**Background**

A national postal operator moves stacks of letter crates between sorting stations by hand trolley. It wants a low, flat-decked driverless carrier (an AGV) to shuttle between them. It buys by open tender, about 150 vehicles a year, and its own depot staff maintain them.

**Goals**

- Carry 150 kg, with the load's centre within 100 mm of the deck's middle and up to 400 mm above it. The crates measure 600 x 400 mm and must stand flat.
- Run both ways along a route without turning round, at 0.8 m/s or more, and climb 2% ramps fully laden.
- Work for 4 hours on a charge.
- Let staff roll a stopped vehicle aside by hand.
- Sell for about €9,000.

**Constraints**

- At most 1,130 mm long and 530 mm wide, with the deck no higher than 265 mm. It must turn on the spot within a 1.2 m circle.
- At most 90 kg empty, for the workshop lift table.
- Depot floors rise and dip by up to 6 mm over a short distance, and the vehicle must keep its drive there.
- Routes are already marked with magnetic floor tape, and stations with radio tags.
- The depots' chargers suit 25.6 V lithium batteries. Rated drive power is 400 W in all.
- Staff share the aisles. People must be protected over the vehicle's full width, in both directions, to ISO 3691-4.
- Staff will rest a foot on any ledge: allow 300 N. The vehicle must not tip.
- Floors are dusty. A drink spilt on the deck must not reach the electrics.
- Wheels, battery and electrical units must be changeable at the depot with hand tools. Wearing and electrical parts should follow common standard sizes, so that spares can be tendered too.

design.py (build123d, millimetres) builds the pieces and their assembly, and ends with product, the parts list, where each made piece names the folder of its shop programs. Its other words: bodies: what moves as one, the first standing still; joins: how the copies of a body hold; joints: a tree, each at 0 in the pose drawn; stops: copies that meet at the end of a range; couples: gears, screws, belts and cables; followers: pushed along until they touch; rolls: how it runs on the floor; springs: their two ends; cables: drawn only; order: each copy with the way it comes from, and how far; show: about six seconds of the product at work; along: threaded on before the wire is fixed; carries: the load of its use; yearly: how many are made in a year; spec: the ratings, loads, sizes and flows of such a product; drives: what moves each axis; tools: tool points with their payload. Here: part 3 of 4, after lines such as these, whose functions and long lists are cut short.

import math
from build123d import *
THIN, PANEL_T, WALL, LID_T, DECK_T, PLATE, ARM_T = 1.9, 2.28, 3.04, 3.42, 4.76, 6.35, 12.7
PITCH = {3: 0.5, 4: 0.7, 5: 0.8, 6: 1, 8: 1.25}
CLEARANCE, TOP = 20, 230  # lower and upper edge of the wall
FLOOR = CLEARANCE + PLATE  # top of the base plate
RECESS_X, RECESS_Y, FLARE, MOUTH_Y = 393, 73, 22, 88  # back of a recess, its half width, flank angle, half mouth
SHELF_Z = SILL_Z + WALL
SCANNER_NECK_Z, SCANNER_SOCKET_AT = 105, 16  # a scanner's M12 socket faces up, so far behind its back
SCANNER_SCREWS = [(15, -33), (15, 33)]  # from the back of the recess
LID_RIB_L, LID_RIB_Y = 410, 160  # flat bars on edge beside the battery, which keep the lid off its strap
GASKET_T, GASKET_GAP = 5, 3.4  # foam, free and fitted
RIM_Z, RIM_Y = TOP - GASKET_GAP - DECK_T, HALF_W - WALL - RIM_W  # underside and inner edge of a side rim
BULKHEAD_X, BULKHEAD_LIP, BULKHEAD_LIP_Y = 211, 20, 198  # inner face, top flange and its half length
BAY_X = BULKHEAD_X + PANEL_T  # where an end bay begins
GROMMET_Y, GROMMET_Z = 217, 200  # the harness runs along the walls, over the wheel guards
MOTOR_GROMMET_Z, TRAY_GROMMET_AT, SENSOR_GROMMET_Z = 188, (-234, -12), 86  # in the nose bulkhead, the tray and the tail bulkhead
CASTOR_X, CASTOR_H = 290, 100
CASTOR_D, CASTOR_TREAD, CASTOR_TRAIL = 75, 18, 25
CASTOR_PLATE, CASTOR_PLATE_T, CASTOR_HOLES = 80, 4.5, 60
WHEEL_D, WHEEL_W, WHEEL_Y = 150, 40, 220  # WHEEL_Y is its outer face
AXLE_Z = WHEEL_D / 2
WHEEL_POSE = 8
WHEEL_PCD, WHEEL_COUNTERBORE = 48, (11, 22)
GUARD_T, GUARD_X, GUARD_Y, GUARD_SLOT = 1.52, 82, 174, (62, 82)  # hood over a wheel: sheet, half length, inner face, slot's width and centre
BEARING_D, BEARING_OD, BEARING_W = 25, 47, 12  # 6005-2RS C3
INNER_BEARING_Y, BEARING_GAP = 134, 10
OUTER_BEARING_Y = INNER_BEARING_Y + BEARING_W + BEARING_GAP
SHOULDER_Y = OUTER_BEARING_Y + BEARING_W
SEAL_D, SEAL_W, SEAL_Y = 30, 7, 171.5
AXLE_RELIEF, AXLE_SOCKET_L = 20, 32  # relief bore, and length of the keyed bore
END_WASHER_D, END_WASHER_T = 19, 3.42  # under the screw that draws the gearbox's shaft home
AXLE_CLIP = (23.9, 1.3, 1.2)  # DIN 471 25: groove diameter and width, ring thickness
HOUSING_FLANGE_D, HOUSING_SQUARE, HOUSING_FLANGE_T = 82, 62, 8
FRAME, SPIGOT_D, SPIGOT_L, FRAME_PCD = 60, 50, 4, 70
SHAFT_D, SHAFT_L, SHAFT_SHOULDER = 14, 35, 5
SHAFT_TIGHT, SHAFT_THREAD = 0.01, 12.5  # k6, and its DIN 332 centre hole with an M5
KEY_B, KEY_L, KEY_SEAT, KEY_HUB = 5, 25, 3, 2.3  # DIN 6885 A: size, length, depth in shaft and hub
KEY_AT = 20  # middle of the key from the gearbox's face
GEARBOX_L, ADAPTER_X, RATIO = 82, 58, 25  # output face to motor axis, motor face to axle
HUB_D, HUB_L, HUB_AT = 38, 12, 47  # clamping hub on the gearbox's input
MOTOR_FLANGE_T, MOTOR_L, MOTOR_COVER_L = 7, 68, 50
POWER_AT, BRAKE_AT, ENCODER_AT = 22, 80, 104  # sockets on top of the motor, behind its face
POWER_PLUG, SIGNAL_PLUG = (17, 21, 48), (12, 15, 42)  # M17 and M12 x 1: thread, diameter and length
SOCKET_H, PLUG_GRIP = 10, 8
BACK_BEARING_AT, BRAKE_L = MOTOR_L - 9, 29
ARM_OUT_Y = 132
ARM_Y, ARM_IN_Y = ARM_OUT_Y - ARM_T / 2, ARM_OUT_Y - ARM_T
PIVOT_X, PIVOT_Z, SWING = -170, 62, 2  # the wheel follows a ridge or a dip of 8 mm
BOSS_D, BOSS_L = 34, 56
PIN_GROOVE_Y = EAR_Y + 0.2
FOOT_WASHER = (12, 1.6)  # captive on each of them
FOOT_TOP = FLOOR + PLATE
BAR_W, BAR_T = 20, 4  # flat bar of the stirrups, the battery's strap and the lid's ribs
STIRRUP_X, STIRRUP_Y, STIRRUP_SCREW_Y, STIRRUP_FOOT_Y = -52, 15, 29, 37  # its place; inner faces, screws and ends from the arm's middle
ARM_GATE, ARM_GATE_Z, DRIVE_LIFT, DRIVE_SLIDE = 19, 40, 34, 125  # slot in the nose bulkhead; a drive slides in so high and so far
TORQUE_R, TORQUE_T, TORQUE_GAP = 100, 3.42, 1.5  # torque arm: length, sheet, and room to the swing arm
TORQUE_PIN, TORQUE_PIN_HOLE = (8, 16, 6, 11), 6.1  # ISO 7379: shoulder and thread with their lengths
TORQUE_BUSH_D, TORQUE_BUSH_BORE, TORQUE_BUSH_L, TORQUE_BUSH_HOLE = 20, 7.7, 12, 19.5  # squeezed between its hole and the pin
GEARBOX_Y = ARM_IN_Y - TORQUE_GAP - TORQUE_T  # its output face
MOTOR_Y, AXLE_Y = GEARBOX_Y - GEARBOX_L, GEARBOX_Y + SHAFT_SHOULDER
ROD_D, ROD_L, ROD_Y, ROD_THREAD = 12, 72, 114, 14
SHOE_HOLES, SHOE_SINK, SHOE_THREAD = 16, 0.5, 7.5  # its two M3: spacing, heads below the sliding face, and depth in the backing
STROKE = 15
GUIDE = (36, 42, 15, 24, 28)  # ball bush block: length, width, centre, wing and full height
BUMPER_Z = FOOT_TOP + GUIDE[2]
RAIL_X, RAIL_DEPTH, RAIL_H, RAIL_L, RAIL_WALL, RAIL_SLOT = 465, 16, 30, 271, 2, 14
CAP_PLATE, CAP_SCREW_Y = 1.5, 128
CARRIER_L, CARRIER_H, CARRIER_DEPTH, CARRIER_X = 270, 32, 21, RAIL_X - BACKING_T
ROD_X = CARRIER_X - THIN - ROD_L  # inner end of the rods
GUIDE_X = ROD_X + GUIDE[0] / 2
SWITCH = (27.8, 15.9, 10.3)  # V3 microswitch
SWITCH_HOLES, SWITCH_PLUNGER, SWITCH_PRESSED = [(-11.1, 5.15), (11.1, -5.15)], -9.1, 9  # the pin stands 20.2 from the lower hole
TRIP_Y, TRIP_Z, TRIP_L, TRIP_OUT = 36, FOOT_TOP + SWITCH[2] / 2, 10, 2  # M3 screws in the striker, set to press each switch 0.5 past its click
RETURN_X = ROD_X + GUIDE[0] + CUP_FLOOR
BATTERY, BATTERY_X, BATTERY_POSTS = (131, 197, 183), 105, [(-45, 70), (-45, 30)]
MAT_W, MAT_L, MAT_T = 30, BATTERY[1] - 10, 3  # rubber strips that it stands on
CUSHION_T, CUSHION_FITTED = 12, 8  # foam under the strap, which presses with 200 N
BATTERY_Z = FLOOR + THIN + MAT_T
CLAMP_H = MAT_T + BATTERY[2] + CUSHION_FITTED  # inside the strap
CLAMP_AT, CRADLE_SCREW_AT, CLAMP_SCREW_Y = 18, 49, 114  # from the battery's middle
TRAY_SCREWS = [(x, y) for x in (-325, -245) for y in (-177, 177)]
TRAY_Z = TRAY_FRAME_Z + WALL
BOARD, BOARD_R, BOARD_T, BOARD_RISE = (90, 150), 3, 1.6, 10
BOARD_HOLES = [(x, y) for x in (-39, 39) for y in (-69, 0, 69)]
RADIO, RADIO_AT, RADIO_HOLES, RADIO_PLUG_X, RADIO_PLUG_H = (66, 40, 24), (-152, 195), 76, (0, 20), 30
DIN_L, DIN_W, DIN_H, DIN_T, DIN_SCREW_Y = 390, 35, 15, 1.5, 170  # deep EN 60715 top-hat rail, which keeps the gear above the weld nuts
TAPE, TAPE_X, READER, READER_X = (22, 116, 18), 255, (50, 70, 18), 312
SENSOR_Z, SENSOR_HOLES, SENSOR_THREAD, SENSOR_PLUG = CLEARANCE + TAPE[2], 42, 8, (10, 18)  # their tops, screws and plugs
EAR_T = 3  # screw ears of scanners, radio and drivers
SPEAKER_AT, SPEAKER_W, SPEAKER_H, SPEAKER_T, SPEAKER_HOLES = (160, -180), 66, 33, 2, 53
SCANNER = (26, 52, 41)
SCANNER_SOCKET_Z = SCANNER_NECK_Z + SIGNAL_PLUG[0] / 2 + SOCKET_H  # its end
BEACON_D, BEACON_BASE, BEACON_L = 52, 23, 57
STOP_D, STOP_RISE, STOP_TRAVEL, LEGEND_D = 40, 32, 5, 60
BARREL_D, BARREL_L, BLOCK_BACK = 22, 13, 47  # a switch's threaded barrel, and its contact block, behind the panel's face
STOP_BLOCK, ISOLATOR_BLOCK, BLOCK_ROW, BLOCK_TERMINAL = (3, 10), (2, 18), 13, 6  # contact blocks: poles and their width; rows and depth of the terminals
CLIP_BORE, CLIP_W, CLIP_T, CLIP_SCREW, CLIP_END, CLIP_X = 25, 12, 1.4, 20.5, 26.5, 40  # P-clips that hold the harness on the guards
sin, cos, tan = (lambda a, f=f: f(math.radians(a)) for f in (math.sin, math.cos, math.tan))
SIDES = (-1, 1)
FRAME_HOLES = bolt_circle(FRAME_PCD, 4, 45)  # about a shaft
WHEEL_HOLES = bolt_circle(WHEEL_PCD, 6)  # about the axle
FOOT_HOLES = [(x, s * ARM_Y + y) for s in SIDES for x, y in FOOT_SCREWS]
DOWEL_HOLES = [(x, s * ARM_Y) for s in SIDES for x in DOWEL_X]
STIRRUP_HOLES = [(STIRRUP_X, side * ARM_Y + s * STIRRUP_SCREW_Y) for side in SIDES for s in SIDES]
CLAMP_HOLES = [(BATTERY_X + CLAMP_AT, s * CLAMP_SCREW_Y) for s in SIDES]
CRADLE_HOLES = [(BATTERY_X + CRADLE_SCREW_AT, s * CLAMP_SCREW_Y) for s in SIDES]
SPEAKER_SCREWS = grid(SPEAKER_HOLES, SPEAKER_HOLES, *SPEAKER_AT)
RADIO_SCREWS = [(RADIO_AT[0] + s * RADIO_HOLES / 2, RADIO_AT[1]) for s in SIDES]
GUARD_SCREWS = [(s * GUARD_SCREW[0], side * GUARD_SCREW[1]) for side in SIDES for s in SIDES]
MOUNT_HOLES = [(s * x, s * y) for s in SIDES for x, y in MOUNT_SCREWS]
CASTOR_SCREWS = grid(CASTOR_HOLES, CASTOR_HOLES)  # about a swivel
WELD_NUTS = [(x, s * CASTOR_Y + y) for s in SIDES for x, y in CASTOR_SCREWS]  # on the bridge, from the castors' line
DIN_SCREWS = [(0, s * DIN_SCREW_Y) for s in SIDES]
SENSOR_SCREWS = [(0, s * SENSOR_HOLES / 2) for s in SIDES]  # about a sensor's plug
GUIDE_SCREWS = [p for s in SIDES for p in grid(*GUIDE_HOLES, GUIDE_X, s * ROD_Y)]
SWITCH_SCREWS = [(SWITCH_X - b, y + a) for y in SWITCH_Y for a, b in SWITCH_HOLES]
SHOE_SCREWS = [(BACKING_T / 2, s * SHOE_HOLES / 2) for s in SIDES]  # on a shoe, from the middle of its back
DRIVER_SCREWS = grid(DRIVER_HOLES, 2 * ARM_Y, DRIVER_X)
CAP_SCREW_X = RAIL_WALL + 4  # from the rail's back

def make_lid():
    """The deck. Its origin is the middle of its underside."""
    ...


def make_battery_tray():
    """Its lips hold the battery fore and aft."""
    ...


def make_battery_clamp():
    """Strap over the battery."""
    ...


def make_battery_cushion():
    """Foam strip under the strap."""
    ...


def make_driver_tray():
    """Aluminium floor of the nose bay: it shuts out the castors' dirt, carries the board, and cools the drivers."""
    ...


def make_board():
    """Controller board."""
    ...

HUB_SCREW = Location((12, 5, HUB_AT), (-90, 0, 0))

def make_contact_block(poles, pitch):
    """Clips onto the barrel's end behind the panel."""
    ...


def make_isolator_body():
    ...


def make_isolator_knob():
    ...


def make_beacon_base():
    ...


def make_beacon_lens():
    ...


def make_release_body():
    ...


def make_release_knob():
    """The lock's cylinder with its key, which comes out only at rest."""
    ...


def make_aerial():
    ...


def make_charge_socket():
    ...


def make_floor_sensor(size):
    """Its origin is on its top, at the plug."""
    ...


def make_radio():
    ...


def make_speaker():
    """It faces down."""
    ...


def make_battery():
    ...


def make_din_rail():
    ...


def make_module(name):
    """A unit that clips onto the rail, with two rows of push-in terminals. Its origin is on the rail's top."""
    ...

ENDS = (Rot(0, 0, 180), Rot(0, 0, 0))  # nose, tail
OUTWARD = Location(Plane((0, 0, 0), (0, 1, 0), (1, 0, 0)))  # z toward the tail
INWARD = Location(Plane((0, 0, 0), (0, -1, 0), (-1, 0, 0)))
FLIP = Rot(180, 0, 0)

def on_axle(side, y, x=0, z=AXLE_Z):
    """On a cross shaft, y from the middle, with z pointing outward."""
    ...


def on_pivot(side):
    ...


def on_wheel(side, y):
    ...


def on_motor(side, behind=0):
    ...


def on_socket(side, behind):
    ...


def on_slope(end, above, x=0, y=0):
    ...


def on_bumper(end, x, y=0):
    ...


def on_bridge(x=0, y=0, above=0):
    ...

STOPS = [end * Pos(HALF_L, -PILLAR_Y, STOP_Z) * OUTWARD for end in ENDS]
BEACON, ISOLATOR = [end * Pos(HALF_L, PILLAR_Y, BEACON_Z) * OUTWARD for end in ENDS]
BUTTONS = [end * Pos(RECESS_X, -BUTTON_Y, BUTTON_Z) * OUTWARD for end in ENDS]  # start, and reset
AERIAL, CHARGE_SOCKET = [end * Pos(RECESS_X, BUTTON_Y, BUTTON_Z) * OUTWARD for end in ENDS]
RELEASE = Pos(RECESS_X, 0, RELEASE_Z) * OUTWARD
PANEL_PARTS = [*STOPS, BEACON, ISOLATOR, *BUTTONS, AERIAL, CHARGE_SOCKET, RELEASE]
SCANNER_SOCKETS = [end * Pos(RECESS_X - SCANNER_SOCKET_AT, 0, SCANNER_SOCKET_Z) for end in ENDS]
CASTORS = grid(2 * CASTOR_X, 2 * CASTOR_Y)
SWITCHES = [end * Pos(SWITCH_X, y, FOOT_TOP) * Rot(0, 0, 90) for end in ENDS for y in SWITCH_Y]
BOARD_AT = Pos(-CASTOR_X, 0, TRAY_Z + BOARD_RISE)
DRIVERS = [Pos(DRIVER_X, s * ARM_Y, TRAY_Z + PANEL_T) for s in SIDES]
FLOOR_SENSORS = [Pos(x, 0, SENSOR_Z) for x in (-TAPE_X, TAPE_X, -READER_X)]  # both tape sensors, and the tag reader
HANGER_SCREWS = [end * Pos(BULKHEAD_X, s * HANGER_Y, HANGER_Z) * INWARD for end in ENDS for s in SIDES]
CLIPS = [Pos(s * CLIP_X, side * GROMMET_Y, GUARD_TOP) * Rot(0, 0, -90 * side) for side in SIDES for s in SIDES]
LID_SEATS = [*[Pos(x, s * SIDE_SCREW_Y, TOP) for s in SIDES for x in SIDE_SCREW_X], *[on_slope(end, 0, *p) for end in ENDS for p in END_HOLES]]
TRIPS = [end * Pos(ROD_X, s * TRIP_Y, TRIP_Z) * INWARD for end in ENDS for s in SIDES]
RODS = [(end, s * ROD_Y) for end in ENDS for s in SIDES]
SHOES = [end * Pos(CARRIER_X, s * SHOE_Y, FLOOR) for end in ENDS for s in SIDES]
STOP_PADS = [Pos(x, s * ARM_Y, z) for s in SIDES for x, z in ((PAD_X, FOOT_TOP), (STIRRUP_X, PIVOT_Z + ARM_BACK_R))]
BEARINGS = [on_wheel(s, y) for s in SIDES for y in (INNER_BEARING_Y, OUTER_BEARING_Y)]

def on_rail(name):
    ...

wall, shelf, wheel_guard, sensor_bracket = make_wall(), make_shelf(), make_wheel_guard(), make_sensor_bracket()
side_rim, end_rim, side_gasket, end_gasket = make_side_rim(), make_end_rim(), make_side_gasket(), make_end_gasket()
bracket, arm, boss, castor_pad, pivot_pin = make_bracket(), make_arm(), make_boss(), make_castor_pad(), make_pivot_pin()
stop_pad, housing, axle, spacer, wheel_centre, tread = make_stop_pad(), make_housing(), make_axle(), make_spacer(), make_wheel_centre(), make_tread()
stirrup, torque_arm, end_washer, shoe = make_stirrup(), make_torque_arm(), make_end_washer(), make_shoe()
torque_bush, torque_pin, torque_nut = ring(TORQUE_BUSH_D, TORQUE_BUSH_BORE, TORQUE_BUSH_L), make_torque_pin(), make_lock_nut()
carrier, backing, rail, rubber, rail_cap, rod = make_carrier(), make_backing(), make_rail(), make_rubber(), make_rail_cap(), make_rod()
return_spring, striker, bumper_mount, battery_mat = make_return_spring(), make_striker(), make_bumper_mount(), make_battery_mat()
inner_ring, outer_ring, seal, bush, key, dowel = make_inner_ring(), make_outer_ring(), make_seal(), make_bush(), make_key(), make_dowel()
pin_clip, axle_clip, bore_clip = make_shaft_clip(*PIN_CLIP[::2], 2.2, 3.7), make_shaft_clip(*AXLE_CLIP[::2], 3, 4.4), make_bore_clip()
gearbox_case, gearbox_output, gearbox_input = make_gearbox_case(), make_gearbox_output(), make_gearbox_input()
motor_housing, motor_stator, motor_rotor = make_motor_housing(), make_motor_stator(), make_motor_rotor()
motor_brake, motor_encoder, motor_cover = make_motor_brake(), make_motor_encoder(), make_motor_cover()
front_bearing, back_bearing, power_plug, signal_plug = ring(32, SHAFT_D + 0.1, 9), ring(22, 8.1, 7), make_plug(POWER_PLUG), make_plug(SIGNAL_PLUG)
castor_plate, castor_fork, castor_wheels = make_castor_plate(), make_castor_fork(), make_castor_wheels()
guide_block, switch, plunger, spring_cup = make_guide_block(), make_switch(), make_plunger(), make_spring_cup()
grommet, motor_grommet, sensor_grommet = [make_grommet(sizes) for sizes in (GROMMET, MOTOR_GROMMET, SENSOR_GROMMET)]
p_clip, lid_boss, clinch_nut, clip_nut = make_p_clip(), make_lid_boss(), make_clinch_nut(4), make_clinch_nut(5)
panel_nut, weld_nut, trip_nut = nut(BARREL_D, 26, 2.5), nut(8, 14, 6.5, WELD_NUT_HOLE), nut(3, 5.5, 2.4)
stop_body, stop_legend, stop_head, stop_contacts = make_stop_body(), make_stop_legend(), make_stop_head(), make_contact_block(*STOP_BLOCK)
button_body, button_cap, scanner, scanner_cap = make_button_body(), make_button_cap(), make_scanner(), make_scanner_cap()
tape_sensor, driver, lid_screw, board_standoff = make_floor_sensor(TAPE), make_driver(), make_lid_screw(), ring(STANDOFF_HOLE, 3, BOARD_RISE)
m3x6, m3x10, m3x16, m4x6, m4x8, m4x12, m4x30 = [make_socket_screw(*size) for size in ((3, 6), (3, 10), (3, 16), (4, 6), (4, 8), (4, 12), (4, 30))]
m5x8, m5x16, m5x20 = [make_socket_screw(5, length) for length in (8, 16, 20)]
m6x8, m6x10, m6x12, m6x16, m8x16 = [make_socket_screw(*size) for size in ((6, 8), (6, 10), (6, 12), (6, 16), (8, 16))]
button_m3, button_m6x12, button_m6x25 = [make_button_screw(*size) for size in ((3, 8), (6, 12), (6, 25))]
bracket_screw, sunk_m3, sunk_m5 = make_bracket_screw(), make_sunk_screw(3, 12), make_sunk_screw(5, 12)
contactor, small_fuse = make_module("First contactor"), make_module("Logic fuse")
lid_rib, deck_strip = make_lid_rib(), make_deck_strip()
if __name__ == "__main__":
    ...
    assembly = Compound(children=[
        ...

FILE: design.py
        *[turn * Pos(0, 0, RIM_Z) * side_rim for turn in ENDS[::-1]],  # Side rim
        *[on_slope(end, -GASKET_GAP - DECK_T) * end_rim for end in ENDS],  # End rim
        *[place * lid_boss for place in LID_SEATS],  # Lid boss
        *[turn * Pos(0, 0, TOP - GASKET_GAP) * side_gasket for turn in ENDS[::-1]],  # Side gasket
        *[on_slope(end, -GASKET_GAP) * end_gasket for end in ENDS],  # End gasket
        Pos(0, 0, TOP) * make_lid(),  # Lid-1
        *[Pos(0, s * LID_RIB_Y, TOP) * lid_rib for s in SIDES],  # Lid rib
        *[Pos(0, s * LID_RIB_Y, TOP + LID_T) * deck_strip for s in SIDES],  # Deck strip
        *[place * Pos(0, 0, LID_T) * Rot(0, 0, 55) * lid_screw for place in LID_SEATS],  # Lid screw
        *[end * Pos(BULKHEAD_X, s * GROMMET_Y, GROMMET_Z) * OUTWARD * grommet for end in ENDS for s in SIDES],  # Grommet
        *[Pos(-BULKHEAD_X, s * ARM_Y, MOTOR_GROMMET_Z) * INWARD * motor_grommet for s in SIDES],  # Motor grommet
        Pos(*TRAY_GROMMET_AT, TRAY_Z) * sensor_grommet,  # Tray grommet-1
        Pos(BULKHEAD_X, 0, SENSOR_GROMMET_Z) * OUTWARD * sensor_grommet,  # Sensor grommet-1

        *[Pos(x, y, CASTOR_H) * castor_plate for x, y in CASTORS],  # Castor plate
        *[Pos(x, y, CASTOR_H) * castor_fork for x, y in CASTORS],  # Castor fork
        *[Pos(x + CASTOR_TRAIL, y, CASTOR_D / 2) * Rot(90, 0, 0) * castor_wheels for x, y in CASTORS],  # Castor wheels
        *[on_bridge(*p) * weld_nut for p in WELD_NUTS],  # Weld nut
        *[Pos(x, y, CASTOR_H - CASTOR_PLATE_T) * Pos(*p) * FLIP * m8x16 for x, y in CASTORS for p in CASTOR_SCREWS],  # Castor screw

        *[Pos(*p, CLEARANCE) * dowel for p in DOWEL_HOLES],  # Dowel
        *[Pos(0, s * ARM_Y, FLOOR) * bracket for s in SIDES],  # Drive bracket
        *[Pos(*p, FOOT_TOP) * bracket_screw for p in FOOT_HOLES],  # Bracket screw
        *[Pos(0, s * ARM_Y + ARM_T / 2, AXLE_Z) * Rot(90, 0, 0) * arm for s in SIDES],  # Swing arm
        *[on_pivot(s) * boss for s in SIDES],  # Pivot boss
        *[Pos(-CASTOR_X, s * ARM_Y, CASTOR_H) * castor_pad for s in SIDES],  # Castor pad
        *[on_pivot(s) * turn * Pos(0, 0, BOSS_L / 2) * bush for s in SIDES for turn in (Rot(), FLIP)],  # Bush
        *[on_pivot(s) * pivot_pin for s in SIDES],  # Pivot pin
        *[on_pivot(s) * turn * Pos(0, 0, PIN_GROOVE_Y) * pin_clip for s in SIDES for turn in (Rot(), FLIP)],  # Pin circlip
        *[Pos(STIRRUP_X, s * ARM_Y, FLOOR) * stirrup for s in SIDES],  # Stop stirrup

        *[Pos(*p, FLOOR + BAR_T) * m6x10 for p in STIRRUP_HOLES],  # Stirrup screw
        *[place * stop_pad for place in STOP_PADS],  # Stop pad
        *[on_axle(s, ARM_OUT_Y) * housing for s in SIDES],  # Bearing housing
        *[on_axle(s, ARM_OUT_Y + HOUSING_FLANGE_T) * Pos(*p) * m5x20 for s in SIDES for p in FRAME_HOLES],  # Housing screw
        *[place * outer_ring for place in BEARINGS],  # Bearing outer ring
        *[place * inner_ring for place in BEARINGS],  # Bearing inner ring
        *[on_wheel(s, INNER_BEARING_Y + BEARING_W) * spacer for s in SIDES],  # Bearing spacer
        *[on_axle(s, SHOULDER_Y) * bore_clip for s in SIDES],  # Bore circlip
        *[on_axle(s, SEAL_Y + SEAL_W) * FLIP * seal for s in SIDES],  # Shaft seal
        *[on_wheel(s, AXLE_Y) * axle for s in SIDES],  # Axle
        *[on_wheel(s, INNER_BEARING_Y - AXLE_CLIP[2]) * axle_clip for s in SIDES],  # Axle circlip
        *[on_wheel(s, WHEEL_Y) * wheel_centre for s in SIDES],  # Wheel centre
        *[on_wheel(s, WHEEL_Y) * tread for s in SIDES],  # Tread
        *[on_wheel(s, WHEEL_Y - WHEEL_COUNTERBORE[1]) * Pos(*p) * m6x16 for s in SIDES for p in WHEEL_HOLES],  # Wheel screw
        *[on_axle(s, GEARBOX_Y) * gearbox_case for s in SIDES],  # Gearbox case
        *[on_wheel(s, GEARBOX_Y) * gearbox_output for s in SIDES],  # Gearbox output
        *[on_motor(s, -ADAPTER_X) * gearbox_input for s in SIDES],  # Gearbox input
        *[on_motor(s, -ADAPTER_X) * HUB_SCREW * m4x12 for s in SIDES],  # Hub screw
        *[on_wheel(s, GEARBOX_Y + KEY_AT) * Pos(SHAFT_D / 2 - KEY_SEAT, 0, 0) * Rot(0, 90, 0) * key for s in SIDES],  # Key
        *[on_wheel(s, AXLE_Y + AXLE_SOCKET_L) * end_washer for s in SIDES],  # End washer
        *[on_wheel(s, AXLE_Y + AXLE_SOCKET_L + END_WASHER_T) * m5x16 for s in SIDES],  # Draw screw
        *[on_axle(s, GEARBOX_Y) * torque_arm for s in SIDES],  # Torque arm
        *[on_axle(s, GEARBOX_Y + TORQUE_T) * Pos(*p) * sunk_m5 for s in SIDES for p in FRAME_HOLES],  # Torque arm screw
        *[on_axle(s, ARM_Y - TORQUE_BUSH_L / 2, -TORQUE_R) * torque_bush for s in SIDES],  # Torque bush
        *[on_axle(s, GEARBOX_Y + TORQUE_T, -TORQUE_R) * torque_pin for s in SIDES],  # Torque pin
        *[on_axle(s, GEARBOX_Y, -TORQUE_R) * FLIP * torque_nut for s in SIDES],  # Torque nut
        *[on_motor(s) * motor_housing for s in SIDES],  # Motor housing
        *[on_motor(s) * motor_stator for s in SIDES],  # Motor stator
        *[on_motor(s) * motor_rotor for s in SIDES],  # Motor rotor
        *[on_motor(s) * front_bearing for s in SIDES],  # Motor front bearing
        *[on_motor(s, BACK_BEARING_AT) * back_bearing for s in SIDES],  # Motor back bearing
        *[on_motor(s, MOTOR_L) * motor_brake for s in SIDES],  # Motor brake
        *[on_motor(s, MOTOR_L + BRAKE_L) * motor_encoder for s in SIDES],  # Motor encoder
        *[on_motor(s, MOTOR_L) * motor_cover for s in SIDES],  # Motor cover
        *[on_motor(s, MOTOR_FLANGE_T) * Pos(*p) * m5x16 for s in SIDES for p in FRAME_HOLES],  # Motor screw
        *[on_socket(s, POWER_AT) * power_plug for s in SIDES],  # Power plug
        *[on_socket(s, at) * signal_plug for s in SIDES for at in (BRAKE_AT, ENCODER_AT)],  # Signal plug
        *[turn * Pos(0, GUARD_Y, FLOOR) * wheel_guard for turn in ENDS],  # Wheel guard
        *[Pos(*p, FLOOR + GUARD_T) * m4x6 for p in GUARD_SCREWS],  # Guard screw
        *[place * p_clip for place in CLIPS],  # Harness clip
        *[place * Pos(CLIP_SCREW, 0, -GUARD_T) * FLIP * clip_nut for place in CLIPS],  # Clip nut
        *[place * Pos(CLIP_SCREW, 0, 2 * CLIP_T) * m5x8 for place in CLIPS],  # Clip screw

        *[end * Pos(GUIDE_X, 0, FLOOR) * bumper_mount for end in ENDS],  # Bumper mount
        *[Pos(*p, CLEARANCE) * FLIP * sunk_m5 for p in MOUNT_HOLES],  # Mount screw
        *[end * Pos(GUIDE_X, y, FOOT_TOP) * guide_block for end, y in RODS],  # Ball bush
        *[end * Pos(*p, FOOT_TOP + GUIDE[3]) * m4x30 for end in ENDS for p in GUIDE_SCREWS],  # Bush screw
        *[place * switch for place in SWITCHES],  # Bumper switch
        *[place * plunger for place in SWITCHES],  # Switch plunger
        *[end * Pos(*p, FOOT_TOP + SWITCH[2]) * m3x16 for end in ENDS for p in SWITCH_SCREWS],  # Switch screw
        *[on_bumper(end, ROD_X, y) * OUTWARD * rod for end, y in RODS],  # Guide rod
        *[on_bumper(end, ROD_X + GUIDE[0], y) * OUTWARD * spring_cup for end, y in RODS],  # Spring cup
        *[on_bumper(end, RETURN_X, y) * OUTWARD * return_spring for end, y in RODS],  # Return spring
        *[on_bumper(end, ROD_X) * INWARD * striker for end in ENDS],  # Striker bar
        *[place * Pos(0, 0, TRIP_L - TRIP_OUT) * m3x10 for place in TRIPS],  # Trip screw
        *[place * Pos(0, 0, DECK_T) * trip_nut for place in TRIPS],  # Trip nut
        *[on_bumper(end, CARRIER_X) * Rot(0, -90, 0) * carrier for end in ENDS],  # Bumper carrier
        *[on_bumper(end, CARRIER_X) * OUTWARD * backing for end in ENDS],  # Rail backing
        *[place * shoe for place in SHOES],  # Bumper shoe
        *[place * Pos(*p, SHOE_SINK) * FLIP * sunk_m3 for place in SHOES for p in SHOE_SCREWS],  # Shoe screw
        *[on_bumper(end, RAIL_X) * rail for end in ENDS],  # Bumper rail
        *[on_bumper(end, RAIL_X + RAIL_DEPTH) * rubber for end in ENDS],  # Bumper rubber
        *[on_bumper(end, RAIL_X, s * RAIL_L / 2) * Rot(s * 90, 0, 0) * rail_cap for end in ENDS for s in SIDES],  # Rail cap
        *[on_bumper(end, RAIL_X + CAP_SCREW_X, s * CAP_SCREW_Y) * Pos(0, 0, RAIL_H / 2) * button_m3 for end in ENDS for s in SIDES],  # Cap screw
        *[on_bumper(end, RAIL_X + RAIL_WALL, y) * OUTWARD * button_m6x25 for end, y in RODS],  # Rail screw
        *[on_bumper(end, ROD_X - DECK_T, y) * INWARD * button_m6x12 for end, y in RODS],  # Rod screw

        *[place * stop_legend for place in STOPS],  # Stop legend
        *[place * stop_body for place in STOPS],  # Stop body
        *[place * stop_head for place in STOPS],  # Stop head
        *[place * stop_contacts for place in STOPS],  # Stop contacts
        BEACON * make_beacon_base(),  # Beacon base-1
        BEACON * Pos(0, 0, BEACON_BASE) * make_beacon_lens(),  # Beacon lens-1
        ISOLATOR * make_isolator_body(),  # Isolator body-1
        ISOLATOR * make_isolator_knob(),  # Isolator knob-1
        ISOLATOR * make_contact_block(*ISOLATOR_BLOCK),  # Isolator contacts-1
        *[place * button_body for place in BUTTONS],  # Button body
        *[place * button_cap for place in BUTTONS],  # Button cap
        AERIAL * make_aerial(),  # Aerial-1
        CHARGE_SOCKET * make_charge_socket(),  # Charge socket-1
        RELEASE * make_release_body(),  # Release switch body-1
        RELEASE * make_release_knob(),  # Release switch knob-1
        *[place * Pos(0, 0, -WALL) * FLIP * panel_nut for place in PANEL_PARTS],  # Panel nut
        *[end * Pos(RECESS_X, 0, SHELF_Z) * scanner for end in ENDS],  # Scanner
        *[end * Pos(RECESS_X, 0, SHELF_Z + SCANNER[2]) * scanner_cap for end in ENDS],  # Scanner cap
        *[end * Pos(RECESS_X + x, y, SHELF_Z + EAR_T) * m3x10 for end in ENDS for x, y in SCANNER_SCREWS],  # Scanner screw
        *[place * signal_plug for place in SCANNER_SOCKETS],  # Signal plug
        *[end * Pos(BAY_X, 0, SENSOR_Z) * sensor_bracket for end in ENDS],  # Sensor bracket
        *[place * m4x8 for place in HANGER_SCREWS],  # Sensor bracket screw
        *[place * tape_sensor for place in FLOOR_SENSORS[:2]],  # Tape sensor
        FLOOR_SENSORS[2] * make_floor_sensor(READER),  # Tag reader-1
        *[place * Pos(*p, WALL) * m4x8 for place in FLOOR_SENSORS for p in SENSOR_SCREWS],  # Sensor screw
        Pos(*SPEAKER_AT, FLOOR) * make_speaker(),  # Speaker-1
        *[Pos(*p, FLOOR + SPEAKER_T) * m4x8 for p in SPEAKER_SCREWS],  # Speaker screw

        Pos(BATTERY_X, 0, FLOOR) * make_battery_tray(),  # Battery tray-1
        *[Pos(*p, FLOOR + THIN) * m6x8 for p in CRADLE_HOLES],  # Battery tray screw
        *[Pos(BATTERY_X + s * (BATTERY[0] / 2 - MAT_W / 2 - 3), 0, FLOOR + THIN) * battery_mat for s in SIDES],  # Battery mat
        Pos(BATTERY_X + CLAMP_AT, 0, FLOOR + THIN + CLAMP_H - CUSHION_T) * make_battery_cushion(),  # Battery cushion-1
        Pos(BATTERY_X, 0, BATTERY_Z) * make_battery(),  # Battery-1
        Pos(BATTERY_X + CLAMP_AT, 0, FLOOR + THIN) * make_battery_clamp(),  # Battery clamp-1
        *[Pos(*p, FLOOR + THIN + BAR_T) * m6x12 for p in CLAMP_HOLES],  # Clamp screw
        Pos(0, 0, TRAY_Z) * make_driver_tray(),  # Driver tray-1
        *[Pos(*p, TRAY_Z) * FLIP * clinch_nut for p in DRIVER_SCREWS],  # Clinch nut
        *[place * Pos(0, 0, -PANEL_T - WALL) * FLIP * clinch_nut for place in HANGER_SCREWS],  # Clinch nut
        *[Pos(*p, TRAY_Z + PANEL_T) * m4x8 for p in TRAY_SCREWS],  # Tray screw
        *[place * driver for place in DRIVERS],  # Servo driver
        *[Pos(*p, TRAY_Z + PANEL_T + EAR_T) * m4x8 for p in DRIVER_SCREWS],  # Driver screw
        *[BOARD_AT * Pos(*p, -BOARD_RISE) * board_standoff for p in BOARD_HOLES],  # Board standoff
        BOARD_AT * make_board(),  # Controller board-1
        *[BOARD_AT * Pos(*p, BOARD_T) * m3x6 for p in BOARD_HOLES],  # Board screw
        Pos(*RADIO_AT, FLOOR) * make_radio(),  # Radio-1
        *[Pos(*p, FLOOR + EAR_T) * m4x8 for p in RADIO_SCREWS],  # Radio screw
        on_bridge() * make_din_rail(),  # DIN rail-1
        *[on_bridge(*p, DIN_T) * m4x6 for p in DIN_SCREWS],  # DIN rail screw
        on_rail("Release fuse") * small_fuse,  # Release fuse-1
        on_rail("Charge fuse") * small_fuse,  # Charge fuse-1
        on_rail("Main fuse") * make_module("Main fuse"),  # Main fuse-1
        *[on_rail(name) * contactor for name in ("First contactor", "Second contactor")],  # Contactor
        on_rail("Precharge resistor") * make_module("Precharge resistor"),  # Precharge resistor-1
        on_rail("Terminal block") * make_module("Terminal block"),  # Terminal block-1
        on_rail("Logic fuse") * small_fuse,  # Logic fuse-1
        on_rail("Converter") * make_module("Converter"),  # Converter-1
        on_rail("Safety relay") * make_module("Safety relay"),  # Safety relay-1
        on_rail("Speed monitor") * make_module("Speed monitor"),  # Speed monitor-1
    ])


# ---------------------------------------------------------------- product

X, Y, Z = [1, 0, 0], [0, 1, 0], [0, 0, 1]
DOWNWARD = [0, 0, -1]
HANDS = {1: ("left", -1), 2: ("right", 1)}  # copy number: name, and sign of y
TIPS = {1: ("nose", -1), 2: ("tail", 1)}  # copy number: name, and sign of x
BLACK, ZINC = "#17181a paint", "zinc steel"


def some(name, k=1, each=1):
    """The k-th set of so many copies."""
    return [f"{name}-{(k - 1) * each + i + 1}" for i in range(each)]


def ones(k, *names):
    return [f"{name}-{k}" for name in names]


def made(folder, material, finish, **more):
    return {"folder": folder, "material": material, "finish": finish, **more}


def unit(name, material, finish, grams, **more):
    return {"bought": name, "material": material, "finish": finish, "grams": grams, **more}


def thread(d, start, end, male=False, pitch=None):
    return {"male": male, "d": d, "pitch": pitch or PITCH[d], "from": list(start), "to": list(end)}


def barrel(length):
    return [thread(BARREL_D, (0, 0, 0), (0, 0, -length), True, 1)]


def socket_thread(plug, z):
    return thread(plug[0], (0, FRAME / 2 + SOCKET_H, z), (0, FRAME / 2, z), True, 1)


def plug_thread(plug):
    return thread(plug[0], (0, 0, -PLUG_GRIP), (0, 0, 0), pitch=1)


def put(copies, way, travel):
    return {"put": [copies] if isinstance(copies, str) else copies, "from": way, "travel": travel}


GEARBOX = "right-angle planetary gearbox 60, 25:1, 30 N m, 400 N on its shaft"
MOTOR = "brushless servo motor 60, 24 V 200 W 3000 rpm 0.64 N m, with 1 N m brake and encoder"
CASTOR = "twin-wheel swivel castor 75, polyurethane, 100 high, 150 kg"
MICROSWITCH = "sealed V3 microswitch with pin plunger and two-core lead, 5 A"
STOP = "emergency stop switch for a 22 mm hole, 40 mm mushroom, twist release, 3 NC, 24 V 3 A"
MAIN_SWITCH = "rotary isolator switch for a 22 mm hole, off-on, 48 V 40 A"
BUTTON = "stainless push button for a 22 mm hole, 24 V 2 A, 1 NO"
RELEASE_SWITCH = "key switch for a 22 mm hole, two positions, spring return, two changeover contacts that break before they make, 24 V 3 A"
BEACON_LAMP = "flashing beacon 24 V 2 W for a 22 mm hole"
SCANNER_UNIT = "infrared obstacle sensor 24 V 2 W, 3 m over 160 degrees, three zones, with an angled M12 socket"
SENSOR_THREADS = [thread(4, (*p, 0), (*p, -SENSOR_THREAD)) for p in SENSOR_SCREWS]
MOTOR_PARTS = ("Motor housing", "Motor stator", "Motor front bearing", "Motor back bearing", "Motor brake", "Motor encoder", "Motor cover")
STEEL, ALUMINIUM = "mild steel S235", "aluminium 6061-T6"

PIECES = {
    "Base": made("base", STEEL, BLACK),
    "Wall": made("wall", STEEL, BLACK),
    "Recess liner": made("recess_liner", STEEL, BLACK),
    "Tail liner": made("tail_liner", STEEL, BLACK),
    "Shelf": made("shelf", "aluminium 5052-H32", "aluminium"),
    "Bulkhead": made("bulkhead", STEEL, BLACK),
    "Nose bulkhead": made("nose_bulkhead", STEEL, BLACK),
    "Castor bridge": made("castor_bridge", STEEL, BLACK),
    "Tray frame": made("tray_frame", STEEL, BLACK),
    "Side rim": made("side_rim", STEEL, BLACK),
    "End rim": made("end_rim", STEEL, BLACK),
    "Side gasket": made("side_gasket", "foam", "black rubber"),
    "End gasket": made("end_gasket", "foam", "black rubber"),
    "Lid boss": made("lid_boss", STEEL, BLACK),
    "Lid": made("lid", STEEL, "#e8402f paint"),
    "Lid rib": made("lid_rib", STEEL, "#e8402f paint"),
    "Deck strip": made("deck_strip", "rubber EPDM", "black rubber"),
    "Drive bracket": made("drive_bracket", STEEL, ZINC),
    "Swing arm": made("swing_arm", STEEL, ZINC),
    "Pivot boss": made("pivot_boss", STEEL, ZINC),
    "Castor pad": made("castor_pad", STEEL, ZINC),
    "Pivot pin": made("pivot_pin", "steel C45", "steel"),
    "Stop pad": made("stop_pad", "rubber NBR", "black rubber"),
    "Bearing housing": made("bearing_housing", ALUMINIUM, "aluminium"),
    "Axle": made("axle", "steel C45", "blackened steel"),
    "Bearing spacer": made("bearing_spacer", "steel C45", "steel"),
    "Wheel centre": made("wheel_centre", ALUMINIUM, "aluminium"),
    "Tread": made("tread", "rubber", "black rubber"),  # polyurethane
    "Wheel guard": made("wheel_guard", "aluminium 5052-H32", "aluminium"),
    "Bumper mount": made("bumper_mount", STEEL, BLACK),
    "Guide rod": made("guide_rod", "hardened shaft steel", "steel"),
    "Return spring": made("return_spring", "stainless steel 304", "stainless steel"),
    "Spring cup": made("spring_cup", ALUMINIUM, "aluminium"),
    "Striker bar": made("striker_bar", STEEL, ZINC),
    "Bumper carrier": made("bumper_carrier", STEEL, BLACK),
    "Rail backing": made("rail_backing", ALUMINIUM, BLACK),
    "Bumper rail": made("bumper_rail", "aluminium 6063-T6", "aluminium"),
    "Bumper rubber": made("bumper_rubber", "rubber EPDM", "black rubber"),
    "Rail cap": made("rail_cap", ALUMINIUM, "aluminium"),
    "Battery tray": made("battery_tray", "aluminium 5052-H32", "aluminium"),
    "Battery clamp": made("battery_clamp", STEEL, ZINC),
    "Battery mat": made("battery_mat", "rubber EPDM", "black rubber"),
    "Battery cushion": made("battery_cushion", "foam", "black rubber"),
    "Driver tray": made("driver_tray", "aluminium 5052-H32", "aluminium"),
    "Sensor bracket": made("sensor_bracket", "aluminium 5052-H32", "aluminium"),
    "Controller board": made("controller_board", "FR4", "green"),
    "Stop stirrup": made("stop_stirrup", STEEL, ZINC),
    "Torque arm": made("torque_arm", STEEL, ZINC),
    "End washer": made("end_washer", STEEL, ZINC),
    "Bumper shoe": made("bumper_shoe", "acetal (POM)", "black plastic"),

    "Gearbox case": unit(GEARBOX, "aluminium", "aluminium", 900, threads=[
        *[thread(5, (*p, 0), (*p, -12)) for p in FRAME_HOLES],
        *[thread(5, (-ADAPTER_X, a, b - GEARBOX_L), (12 - ADAPTER_X, a, b - GEARBOX_L)) for a, b in FRAME_HOLES]]),
    "Gearbox output": unit(GEARBOX, "steel", "steel", 620, threads=[thread(5, (0, 0, SHAFT_L), (0, 0, SHAFT_L - SHAFT_THREAD))]),
    "Gearbox input": unit(GEARBOX, "steel", "steel", 200, threads=[thread(4, (12, -0.75, HUB_AT), (12, -14, HUB_AT))]),
    "Motor housing": unit(MOTOR, "aluminium", "#202124 paint", 275, threads=[socket_thread(POWER_PLUG, POWER_AT)]),
    "Motor stator": unit(MOTOR, "steel", "copper", 450),
    "Motor rotor": unit(MOTOR, "steel", "steel", 310),
    "Motor front bearing": unit(MOTOR, "steel", "steel", 35),
    "Motor back bearing": unit(MOTOR, "steel", "steel", 12),
    "Motor brake": unit(MOTOR, "steel", "blackened steel", 320),
    "Motor encoder": unit(MOTOR, "plastic", "dark green plastic", 20),
    "Motor cover": unit(MOTOR, "aluminium", "#202124 paint", 50, threads=[socket_thread(SIGNAL_PLUG, at - MOTOR_L) for at in (BRAKE_AT, ENCODER_AT)]),
    "Power plug": unit("keyed M17 cable plug, 4 poles, 20 A", "zinc", "nickel", 35, threads=[plug_thread(POWER_PLUG)]),
    "Signal plug": unit("keyed M12 cable plug, moulded on its lead", "plastic", "black plastic", 12, threads=[plug_thread(SIGNAL_PLUG)]),
    "Castor plate": unit(CASTOR, "steel", ZINC, 345),
    "Castor fork": unit(CASTOR, "steel", ZINC, 270),
    "Castor wheels": unit(CASTOR, "polyurethane", "#2b2b2d plastic", 260),
    "Bearing outer ring": {"bought": "BEARING 6005"},
    "Bearing inner ring": {"bought": "BEARING 6005"},
    "Shaft seal": unit("rotary shaft seal 30 x 47 x 7, type A, nbr", "rubber NBR", "black rubber", 16),
    "Bush": unit("flanged sintered bush 16 x 22 x 16, flange 28 x 3", "sintered bronze", "bronze", 24),
    "Ball bush": unit("linear ball bush block SC12UU, 410 N", "aluminium", "aluminium", 102),
    "Key": unit("parallel key DIN6885 A 5 x 5 x 25, steel C45", "steel C45", "steel", 4.7),
    "Torque bush": unit("rubber bush 20 x 12 for an 8 mm pin, NBR 70 Shore A", "rubber NBR", "black rubber", 4),
    "Torque pin": unit("shoulder screw 8 x 16, M6, ISO 7379, 12.9", "alloy steel 12.9", "blackened steel", 13.5, threads=[thread(6, (0, 0, -2.6), (0, 0, -TORQUE_PIN[3]), True)]),
    "Torque nut": {"bought": "ISO7040 M6"},
    "Pin circlip": unit("shaft circlip DIN 471 16 x 1, groove 15.2 x 1.1", "spring steel", "blackened steel", 0.7, flexible=True),
    "Axle circlip": unit("shaft circlip DIN 471 25 x 1.2, groove 23.9 x 1.3", "spring steel", "blackened steel", 1.9, flexible=True),
    "Bore circlip": unit("bore circlip DIN 472 47 x 1.75, groove 49.5 x 1.85", "spring steel", "blackened steel", 6.7, flexible=True),
    "Grommet": unit("rubber grommet for a 30 mm hole, 30 x 24, 2 mm panel", "rubber", "black rubber", 4.2, flexible=True),
    "Motor grommet": unit("rubber grommet for a 40 mm hole, 40 x 32, 2 mm panel", "rubber", "black rubber", 6.9, flexible=True),
    **dict.fromkeys(("Tray grommet", "Sensor grommet"), unit("rubber grommet for a 16 mm hole, 16 x 11, 2 mm panel", "rubber", "black rubber", 1.4, flexible=True)),
    "Harness clip": unit("nylon P-clip 25 mm, 12 wide, M5, black", "PA6", "black plastic", 2.3),
    "Clinch nut": {"bought": "CLINCH M4"},
    "Clip nut": {"bought": "CLINCH M5"},
    "Trip nut": {"bought": "ISO4032 M3"},
    "Weld nut": unit("hexagon weld nut DIN 929 M8", "mild steel", BLACK, 5.5, threads=[thread(8, (0, 0, -0.9), (0, 0, 6.5))]),
    "Bracket screw": unit("socket screw with captive washer ISO 10644 M6x14", "steel", ZINC, 7, threads=[thread(6, (0, 0, 0), (0, 0, FOOT_WASHER[1] - 14), True)]),
    "Dowel": {"bought": "ISO2338 8x12"},
    "Cap screw": {"bought": "ISO7380 M3x8", "finish": "stainless steel"},
    "Lid screw": unit("wafer head screw M8x12, head 21, cross recess, A2", "stainless steel", "stainless steel", 15, threads=[thread(8, (0, 0, 0), (0, 0, -12), True)]),
    "Panel nut": unit("hex lock nut M22x1, 26 across flats, 2.5 high", "brass", "nickel", 4, threads=[thread(BARREL_D, (0, 0, 0), (0, 0, 2.5), pitch=1)]),
    "Board standoff": {"bought": "STANDOFF M3x10"},
    **{f"{name} screw": {"bought": size} for size, names in {
        "ISO4762 M3x6": ["Board"], "ISO4762 M3x10": ["Scanner", "Trip"], "ISO4762 M3x16": ["Switch"], "ISO4762 M4x6": ["DIN rail", "Guard"],
        "ISO4762 M4x8": ["Sensor", "Sensor bracket", "Speaker", "Driver", "Radio", "Tray"], "ISO4762 M4x12": ["Hub"], "ISO4762 M4x30": ["Bush"],
        "ISO4762 M5x8": ["Clip"], "ISO4762 M5x16": ["Motor", "Draw"], "ISO4762 M5x20": ["Housing"], "ISO4762 M6x8": ["Battery tray"], "ISO4762 M6x10": ["Stirrup"],
        "ISO4762 M6x12": ["Clamp"], "ISO4762 M6x16": ["Wheel"], "ISO4762 M8x16": ["Castor"], "ISO7380 M6x12": ["Rod"], "ISO7380 M6x25": ["Rail"],
        "ISO10642 M3x12": ["Shoe"], "ISO10642 M5x12": ["Mount", "Torque arm"]}.items() for name in names},

    "Bumper switch": unit(MICROSWITCH, "plastic", "black plastic", 6),
    "Switch plunger": unit(MICROSWITCH, "plastic", "red plastic", 0.1),
    "Stop body": unit(STOP, "plastic", "chrome", 20, threads=barrel(BARREL_L)),
    "Stop head": unit(STOP, "plastic", "#d8231f plastic", 14),
    "Stop legend": unit("yellow legend disc 60 for a 22 mm hole", "plastic", "#e5b81c plastic", 2),
    "Stop contacts": unit(STOP, "plastic", "dark grey plastic", 38),
    "Isolator body": unit(MAIN_SWITCH, "plastic", "#e5b81c plastic", 22, threads=barrel(BARREL_L)),
    "Isolator knob": unit(MAIN_SWITCH, "plastic", "#d8231f plastic", 10),
    "Isolator contacts": unit(MAIN_SWITCH, "plastic", "dark grey plastic", 70),
    "Button body": unit(BUTTON, "stainless steel", "stainless steel", 30, threads=barrel(BARREL_L)),
    "Button cap": unit(BUTTON, "stainless steel", "stainless steel", 4),
    "Release switch body": unit(RELEASE_SWITCH, "plastic", "black plastic", 28, threads=barrel(BARREL_L)),
    "Release switch knob": unit(RELEASE_SWITCH, "zinc", "chrome", 24),
    "Beacon base": unit(BEACON_LAMP, "plastic", "#c4c5c2 plastic", 55, threads=barrel(BARREL_L)),
    "Beacon lens": unit(BEACON_LAMP, "PC", "#e6e6e6 plastic", 22),
    "Aerial": unit("puck aerial 2.4 GHz for a 22 mm hole", "plastic", "black plastic", 30, threads=barrel(BARREL_L)),
    "Charge socket": unit("keyed two-pole charging socket 30 V 15 A with a pilot contact, for a 22 mm hole", "zinc", "nickel", 35, threads=barrel(BARREL_L)),
    "Scanner": unit(SCANNER_UNIT, "plastic", "black plastic", 110, threads=[
        thread(SIGNAL_PLUG[0], *[(-SCANNER_SOCKET_AT, 0, SCANNER_SOCKET_Z - SHELF_Z - down) for down in (0, SOCKET_H)], True, 1)]),
    "Scanner cap": unit(SCANNER_UNIT, "aluminium", "aluminium", 7),
    "Tape sensor": unit("magnetic tape sensor, 8 points, 24 V 1.2 W, CAN", "aluminium", "dark grey paint", 100, threads=SENSOR_THREADS),
    "Tag reader": unit("RFID tag reader 24 V 2 W, CAN", "plastic", "#3a5f9a plastic", 100, threads=SENSOR_THREADS),
    "Speaker": unit("loudspeaker 66 mm, 8 ohm 3 W", "steel", "black paint", 110),
    "Radio": unit("wireless serial module 2.4 GHz, 24 V 1.2 W", "aluminium", "aluminium", 80),
    "Servo driver": unit("servo driver 24 V, 12 A rated, 30 A peak, CAN, with safe torque off, speed limit input, ready contact and encoder output", "aluminium", "#2c2e33 paint", 280),
    "Battery": unit("LiFePO4 battery 25.6 V 20 Ah, with protection board and thermistor", "plastic", "#2f5fa8 plastic", 6400),
    "DIN rail": unit("aluminium top-hat rail EN 60715, 35 x 15 x 390", "aluminium", "aluminium", 95),
    "Release fuse": unit("clip-on fuse holder with 2 A fuse", "plastic", "light grey plastic", 60),
    "Charge fuse": unit("clip-on fuse holder with 15 A fuse", "plastic", "light grey plastic", 60),
    "Main fuse": unit("clip-on fuse holder with 40 A fuse", "plastic", "light grey plastic", 100),
    "Logic fuse": unit("clip-on fuse holder with 4 A fuse", "plastic", "light grey plastic", 60),
    "Contactor": unit("clip-on contactor 40 A at 24 V DC, coil 24 V 4 W, mirror contact", "plastic", "white plastic", 230),
    "Precharge resistor": unit("clip-on wirewound resistor 10 ohm 25 W", "plastic", "grey plastic", 50),
    "Terminal block": unit("clip-on three-pole distribution terminal block 60 A", "plastic", "grey plastic", 150),
    "Converter": unit("clip-on DC-DC converter 18-36 V to 24 V 60 W", "plastic", "dark grey plastic", 210),
    "Safety relay": unit("clip-on configurable safety relay 24 V 5 W, 24 inputs, 6 safe outputs 2 A, 6 signal outputs, monitored reset", "plastic", "#e5b81c plastic", 340),
    "Speed monitor": unit("clip-on safe speed and direction monitor for two axes, 24 V 2 W, extension of the safety relay", "plastic", "#e5b81c plastic", 120),
}
RAIL_GEAR = [*ones(1, "Release fuse", "Charge fuse", "Main fuse", "Precharge resistor", "Terminal block", "Logic fuse", "Converter", "Safety relay", "Speed monitor"),
             *some("Contactor", 1, 2)]
BULKHEADS, DECKS, LINERS = ones(1, "Nose bulkhead", "Bulkhead"), ones(1, "Tray frame", "Castor bridge"), ones(1, "Recess liner", "Tail liner")

# The laser-cut edges of base, walls and lid are rounded by 0.5 or more before bending.
# The welds are MAG: stitched fillets inside the tub and under the lid, the tub's two end seams butt-welded and ground flush, and fillets all round on the arms.
# Base and walls stand on the welding table, the inner plates in their slots; the rims are tacked while screwed to a spare lid, which places their bosses.
# The weld nuts are projection-welded. Screws of the drives, castors and bumpers are set with medium threadlocker, which no join names
BODIES = {"frame": ["Base-1"]}
JOINS, JOINTS, END_STOPS, COUPLES, FOLLOWERS, SPRINGS = [], [], [], [], [], []

for k, (hand, s) in HANDS.items():
    arm_name, wheel_name, rotor_name = f"{hand} arm", f"{hand} wheel", f"{hand} rotor"
    BODIES[arm_name] = [*ones(k, "Swing arm", "Pivot boss", "Castor pad", "Castor plate", "Bearing housing", "Bore circlip", "Shaft seal", "Gearbox case", "Power plug", *MOTOR_PARTS),
                        *ones(k, "Torque arm", "Torque bush", "Torque pin", "Torque nut"), *some("Bush", k, 2), *some("Bearing outer ring", k, 2), *some("Signal plug", k, 2),
                        *some("Housing screw", k, 4), *some("Torque arm screw", k, 4), *some("Motor screw", k, 4), *some("Castor screw", k, 4)]
    BODIES[wheel_name] = [*ones(k, "Axle", "Bearing spacer", "Axle circlip", "Wheel centre", "Tread", "Gearbox output", "Key", "End washer", "Draw screw"),
                          *some("Bearing inner ring", k, 2), *some("Wheel screw", k, 6)]
    BODIES[rotor_name] = ones(k, "Motor rotor", "Gearbox input", "Hub screw")
    JOINTS += [
        {"name": arm_name, "type": "hinge", "on": "frame", "moves": arm_name, "at": [PIVOT_X, s * ARM_Y, PIVOT_Z], "axis": [0, -1, 0], "range": [-SWING, SWING]},
        {"name": wheel_name, "type": "hinge", "on": arm_name, "moves": wheel_name, "at": [0, s * OUTER_BEARING_Y, AXLE_Z], "axis": [0, -1, 0]},
        {"name": rotor_name, "type": "hinge", "on": arm_name, "moves": rotor_name, "at": [-ADAPTER_X, s * MOTOR_Y, AXLE_Z], "axis": X}]
    END_STOPS += [{"joint": arm_name, "at": at, "between": [f"Swing arm-{k}", pad]} for at, pad in zip((-SWING, SWING), some("Stop pad", k, 2))]
    COUPLES += [{"follows": rotor_name, "drive": wheel_name, "ratio": s * RATIO, "between": ones(k, "Gearbox input", "Gearbox output"), "unit": True}]
    JOINS += [
        *[[f"Wall-{k}", other, "weld"] for other in ("Base-1", f"Side rim-{k}", *BULKHEADS, *DECKS, *LINERS, *some("End rim", 1, 2))],
        [*ones(k, "Side gasket", "Side rim"), "glue"],
        [f"Lid rib-{k}", "Lid-1", "weld"], [f"Deck strip-{k}", "Lid-1", "glue"],
        *[[f"Swing arm-{k}", other, "weld"] for other in ones(k, "Pivot boss", "Castor pad")],
        *[[copy, f"Pivot boss-{k}", "press"] for copy in some("Bush", k, 2)],
        *[[copy, f"Pivot pin-{k}", "snap"] for copy in some("Pin circlip", k, 2)],
        *[[copy, "Base-1", "press"] for copy in some("Dowel", k, 2)],
        *[[*pair, "glue"] for pair in zip(some("Stop pad", k, 2), ones(k, "Drive bracket", "Stop stirrup"))],
        *[[f"Torque bush-{k}", other, "press"] for other in ones(k, "Swing arm", "Torque pin")],
        [*ones(k, "Gearbox output", "Axle"), "press"],
        *[[copy, f"Wheel guard-{k}", "press"] for copy in some("Clip nut", k, 2)],
        *[[copy, f"Side rim-{k}", "weld"] for copy in some("Lid boss", k, 3)],
        [*ones(k, "Shaft seal", "Bearing housing"), "press"],
        *[[copy, f"Axle-{k}", "press"] for copy in some("Bearing inner ring", k, 2)],
        [*ones(k, "Tread", "Wheel centre"), "overmould"],
        [*ones(k, "Motor rotor", "Gearbox input"), "clamp"]]

for k, (tip, s) in TIPS.items():
    bumper = f"{tip} bumper"
    BODIES[bumper] = [*ones(k, "Striker bar", "Bumper carrier", "Rail backing", "Bumper rail", "Bumper rubber"), *some("Guide rod", k, 2), *some("Rail cap", k, 2),
                      *some("Cap screw", k, 2), *some("Rail screw", k, 2), *some("Rod screw", k, 2), *some("Trip screw", k, 2), *some("Trip nut", k, 2),
                      *some("Bumper shoe", k, 2), *some("Shoe screw", k, 4)]
    BODIES[f"{tip} stop"], BODIES[f"{tip} button"] = [f"Stop head-{k}"], [f"Button cap-{k}"]
    JOINTS += [
        {"name": bumper, "type": "slide", "on": "frame", "moves": bumper, "at": [s * GUIDE_X, 0, BUMPER_Z], "axis": [-s, 0, 0], "range": [0, STROKE]},
        {"name": f"{tip} stop", "type": "slide", "on": "frame", "moves": f"{tip} stop", "at": list(STOPS[k - 1].position), "axis": [-s, 0, 0], "range": [0, STOP_TRAVEL]},
        {"name": f"{tip} button", "type": "slide", "on": "frame", "moves": f"{tip} button", "at": list(BUTTONS[k - 1].position), "axis": [-s, 0, 0], "range": [0, 3]}]
    END_STOPS += [{"joint": bumper, "at": 0, "between": [f"Striker bar-{k}", block]} for block in some("Ball bush", k, 2)]
    END_STOPS += [{"joint": bumper, "at": STROKE, "between": [f"Bumper carrier-{k}", cup]} for cup in some("Spring cup", k, 2)]
    for n, y in zip((2 * k - 1, 2 * k), (-s * ROD_Y, s * ROD_Y)):
        BODIES[f"plunger {n}"] = [f"Switch plunger-{n}"]
        JOINTS += [{"name": f"plunger {n}", "type": "slide", "on": "frame", "moves": f"plunger {n}", "axis": [-s, 0, 0], "range": [0, 1.75],
                    "at": list((SWITCHES[n - 1] * Pos(SWITCH_PLUNGER, SWITCH[1] / 2, SWITCH[2] / 2)).position)}]
        FOLLOWERS += [{"joint": f"plunger {n}", "between": ones(n, "Switch plunger", "Trip screw"), "toward": 1}]
        SPRINGS += [{"copy": f"Return spring-{n}", "from": ["frame", [s * RETURN_X, y, BUMPER_Z]], "to": [bumper, [s * (ROD_X + ROD_L), y, BUMPER_Z]]}]
    JOINS += [[*pair, "weld"] for pair in ((BULKHEADS[k - 1], "Base-1"), (DECKS[k - 1], "Base-1"), (DECKS[k - 1], BULKHEADS[k - 1]), (LINERS[k - 1], f"End rim-{k}"))]
    JOINS += [[*ones(k, "End gasket", "End rim"), "glue"]]
    JOINS += [[copy, f"End rim-{k}", "weld"] for copy in some("Lid boss", k + 2, 3)]
    JOINS += [[copy, f"Sensor bracket-{k}", "press"] for copy in some("Clinch nut", k + 2, 2)]

for n, ((x, y), bearer) in enumerate(zip(CASTORS, ("left arm", "right arm", "frame", "frame")), 1):
    BODIES[f"castor {n}"], BODIES[f"castor wheels {n}"] = [f"Castor fork-{n}"], [f"Castor wheels-{n}"]
    JOINTS += [{"name": f"castor {n}", "type": "hinge", "on": bearer, "moves": f"castor {n}", "at": [x, y, CASTOR_H - 16], "axis": Z},
               {"name": f"castor wheels {n}", "type": "hinge", "on": f"castor {n}", "moves": f"castor wheels {n}", "at": [x + CASTOR_TRAIL, y, CASTOR_D / 2], "axis": [0, -1, 0]}]

for name, piece, place, holds in (("isolator", "Isolator", ISOLATOR, ones(1, "Isolator knob", "Isolator body")), ("brake release", "Release switch", RELEASE, "hand")):
    BODIES[name] = [f"{piece} knob-1"]
    JOINTS += [{"name": name, "type": "hinge", "on": "frame", "moves": name, "at": list(place.position), "axis": X, "range": [0, 90], "holds_by": holds}]
JOINS += [["Wall-1", "Wall-2", "weld"], *[[copy, "DIN rail-1", "snap"] for copy in RAIL_GEAR],
          *[[copy, "Castor bridge-1", "weld"] for copy in some("Weld nut", 1, 8)],
          *[[copy, "Driver tray-1", "press"] for copy in some("Clinch nut", 1, 4) + some("Board standoff", 1, 6)],
          ["Battery mat-1", "Battery tray-1", "glue"], ["Battery mat-2", "Battery tray-1", "glue"], ["Battery cushion-1", "Battery clamp-1", "glue"]]


def drive_module(k):
    """Built on the bench, lowered into the empty battery bay, slid through the nose bulkhead, and set on its dowels. Guard and stirrup follow."""
    hand, s = HANDS[k]
    out, inward = [0, s, 0], [0, -s, 0]
    bushes, clips, pads = some("Bush", k, 2), some("Pin circlip", k, 2), some("Stop pad", k, 2)
    bearings = [ones(n, "Bearing outer ring", "Bearing inner ring") for n in (2 * k - 1, 2 * k)]
    return [
        {"group": f"{hand} hub", "steps": [
            {"put": [f"Bearing housing-{k}"]}, put(bearings[0], out, 60), put(f"Bearing spacer-{k}", out, 50), put(bearings[1], out, 40),
            put(f"Bore circlip-{k}", out, 30), put(f"Shaft seal-{k}", out, 20), put(f"Axle-{k}", out, 80), put(f"Axle circlip-{k}", inward, 25)]},
        {"group": f"{hand} gearmotor", "steps": [
            {"put": ones(k, "Gearbox case", "Gearbox output", "Gearbox input")}, put(f"Key-{k}", [cos(WHEEL_POSE), 0, -s * sin(WHEEL_POSE)], 30),
            put(ones(k, "Motor rotor", *MOTOR_PARTS), [-1, 0, 0], 50), put(some("Motor screw", k, 4), [-1, 0, 0], 130), put(f"Hub screw-{k}", Z, 50),
            put(f"Torque arm-{k}", out, 50), put(some("Torque arm screw", k, 4), out, 50)]},
        {"group": f"{hand} swing", "steps": [
            {"put": [f"Swing arm-{k}"]}, put(f"Pivot boss-{k}", out, 50), put(f"Castor pad-{k}", Z, 30), put(bushes[0], out, 25), put(bushes[1], inward, 25),
            put(f"Torque bush-{k}", out, 25), put(f"@{hand} hub", out, 50), put(some("Housing screw", k, 4), out, 90), put(f"@{hand} gearmotor", inward, 50),
            put(f"End washer-{k}", out, 60), put(f"Draw screw-{k}", out, 70), put(f"Torque pin-{k}", out, 40), put(f"Torque nut-{k}", inward, 20)]},
        {"group": f"{hand} tyre", "steps": [{"put": [f"Wheel centre-{k}"]}, {"put": [f"Tread-{k}"], "in_place": "poured"}]},
        {"group": f"{hand} drive", "steps": [
            {"put": [f"Drive bracket-{k}"]}, put(pads[0], Z, 20), put(f"@{hand} swing", Z, 90), put(f"Pivot pin-{k}", out, 100),
            put(clips[0], out, 15), put(clips[1], inward, 15), put(f"@{hand} tyre", out, 50), put(some("Wheel screw", k, 6), out, 50)]},
        {"put": [f"@{hand} drive"], "path": [[0, 0, DRIVE_LIFT], [DRIVE_SLIDE, 0, 0], [0, -s * 3, 0], [0, 0, 220]]},
        put(some("Bracket screw", k, 6), Z, 220),
        {"group": f"{hand} guard", "steps": [{"put": [f"Wheel guard-{k}"]}, put(some("Clip nut", k, 2), DOWNWARD, 170)]},
        {"put": [f"@{hand} guard"], "path": [[0, 0, 17], [0, -s * 33.5, 0], [0, 0, 200]]},
        put(some("Guard screw", k, 2), Z, 220),
        {"group": f"{hand} stirrup", "steps": [{"put": [f"Stop stirrup-{k}"]}, put(pads[1], DOWNWARD, 100)]},
        put(f"@{hand} stirrup", Z, 220), put(some("Stirrup screw", k, 2), Z, 220)]


def floor_sensors(k):
    """Screwed to their bracket, which goes up into the castor well."""
    tip, s = TIPS[k]
    sensors, screws = [f"Tape sensor-{k}"], some("Sensor screw", k, 2)
    if k == 1:
        sensors, screws = [*sensors, "Tag reader-1"], screws + some("Sensor screw", 3, 2)
    return [
        {"group": f"{tip} sensors", "steps": [
            {"put": [f"Sensor bracket-{k}"]}, put(some("Clinch nut", k + 2, 2), [s, 0, 0], 20), put(sensors, DOWNWARD, 30), put(screws, Z, 40)]},
        {"put": [f"@{tip} sensors"], "path": [[s * 12, 0, 0], [0, 0, -70]]},
        put(some("Sensor bracket screw", k, 2), [-s, 0, 0], 20)]


def bumper_module(k):
    """Built on its mount, then slid in through the gate. The rail's screws are tightened once the shoes lie on the tongues, and the rubber follows."""
    tip, s = TIPS[k]
    out, inward, caps = [s, 0, 0], [-s, 0, 0], some("Rail cap", k, 2)
    return [
        {"group": f"{tip} bumper", "steps": [
            {"put": [f"Bumper mount-{k}"]}, put(some("Ball bush", k, 2), Z, 30), put(some("Bush screw", k, 8), Z, 50),
            *[put(ones(n, "Bumper switch", "Switch plunger"), Z, 30) for n in (2 * k - 1, 2 * k)], put(some("Switch screw", k, 4), Z, 30),
            put(some("Guide rod", k, 2), out, 60), put(f"Striker bar-{k}", inward, 30), put(some("Rod screw", k, 2), inward, 30),
            put(some("Trip nut", k, 2), inward, 20), put(some("Trip screw", k, 2), inward, 20), put(some("Spring cup", k, 2), out, 60),
            put(some("Return spring", k, 2), out, 60), put(f"Bumper carrier-{k}", out, 50), put(f"Rail backing-{k}", out, 30), put(f"Bumper rail-{k}", out, 30),
            put(some("Rail screw", k, 2), out, 50), put(some("Bumper shoe", k, 2), DOWNWARD, 20), put(some("Shoe screw", k, 4), DOWNWARD, 20)]},
        put(f"@{tip} bumper", out, 120), put(some("Mount screw", k, 4), DOWNWARD, 30),
        put(f"Bumper rubber-{k}", Y, 290), put(caps[0], [0, -s, 0], 30), put(caps[1], [0, s, 0], 30), put(some("Cap screw", k, 2), Z, 30)]


def end_fittings(k):
    s = TIPS[k][1]
    out, from_inside = [s, 0, 0], [[-s * 85, 0, 0], [0, 0, 120]]
    pillar = ["Beacon base-1", "Beacon lens-1"] if k == 1 else ["Isolator body-1", "Isolator knob-1"]
    return [
        put(f"Shelf-{k}", out, 60), put(ones(k, "Scanner", "Scanner cap"), out, 70), put(some("Scanner screw", k, 2), Z, 50),
        put(f"Stop legend-{k}", out, 20), put(ones(k, "Stop body", "Stop head"), out, 40), put(pillar, out, 40), put(ones(k, "Button body", "Button cap"), out, 80),
        *[put(fitting, out, 80) for fitting in (["Aerial-1"] if k == 1 else ["Charge socket-1", ones(1, "Release switch body", "Release switch knob")])],
        {"put": [f"Panel nut-{n}" for n in range(k, 9, 2)] + ["Panel nut-9"] * (k == 2), "path": from_inside},
        {"put": [f"Stop contacts-{k}"] + ["Isolator contacts-1"] * (k == 2), "path": from_inside}]


def studded(piece, fittings, way):
    """A plate with its nuts or bosses welded on beforehand."""
    return {"group": piece.lower(), "steps": [{"put": [piece]}, put(fittings, way, 20)]}
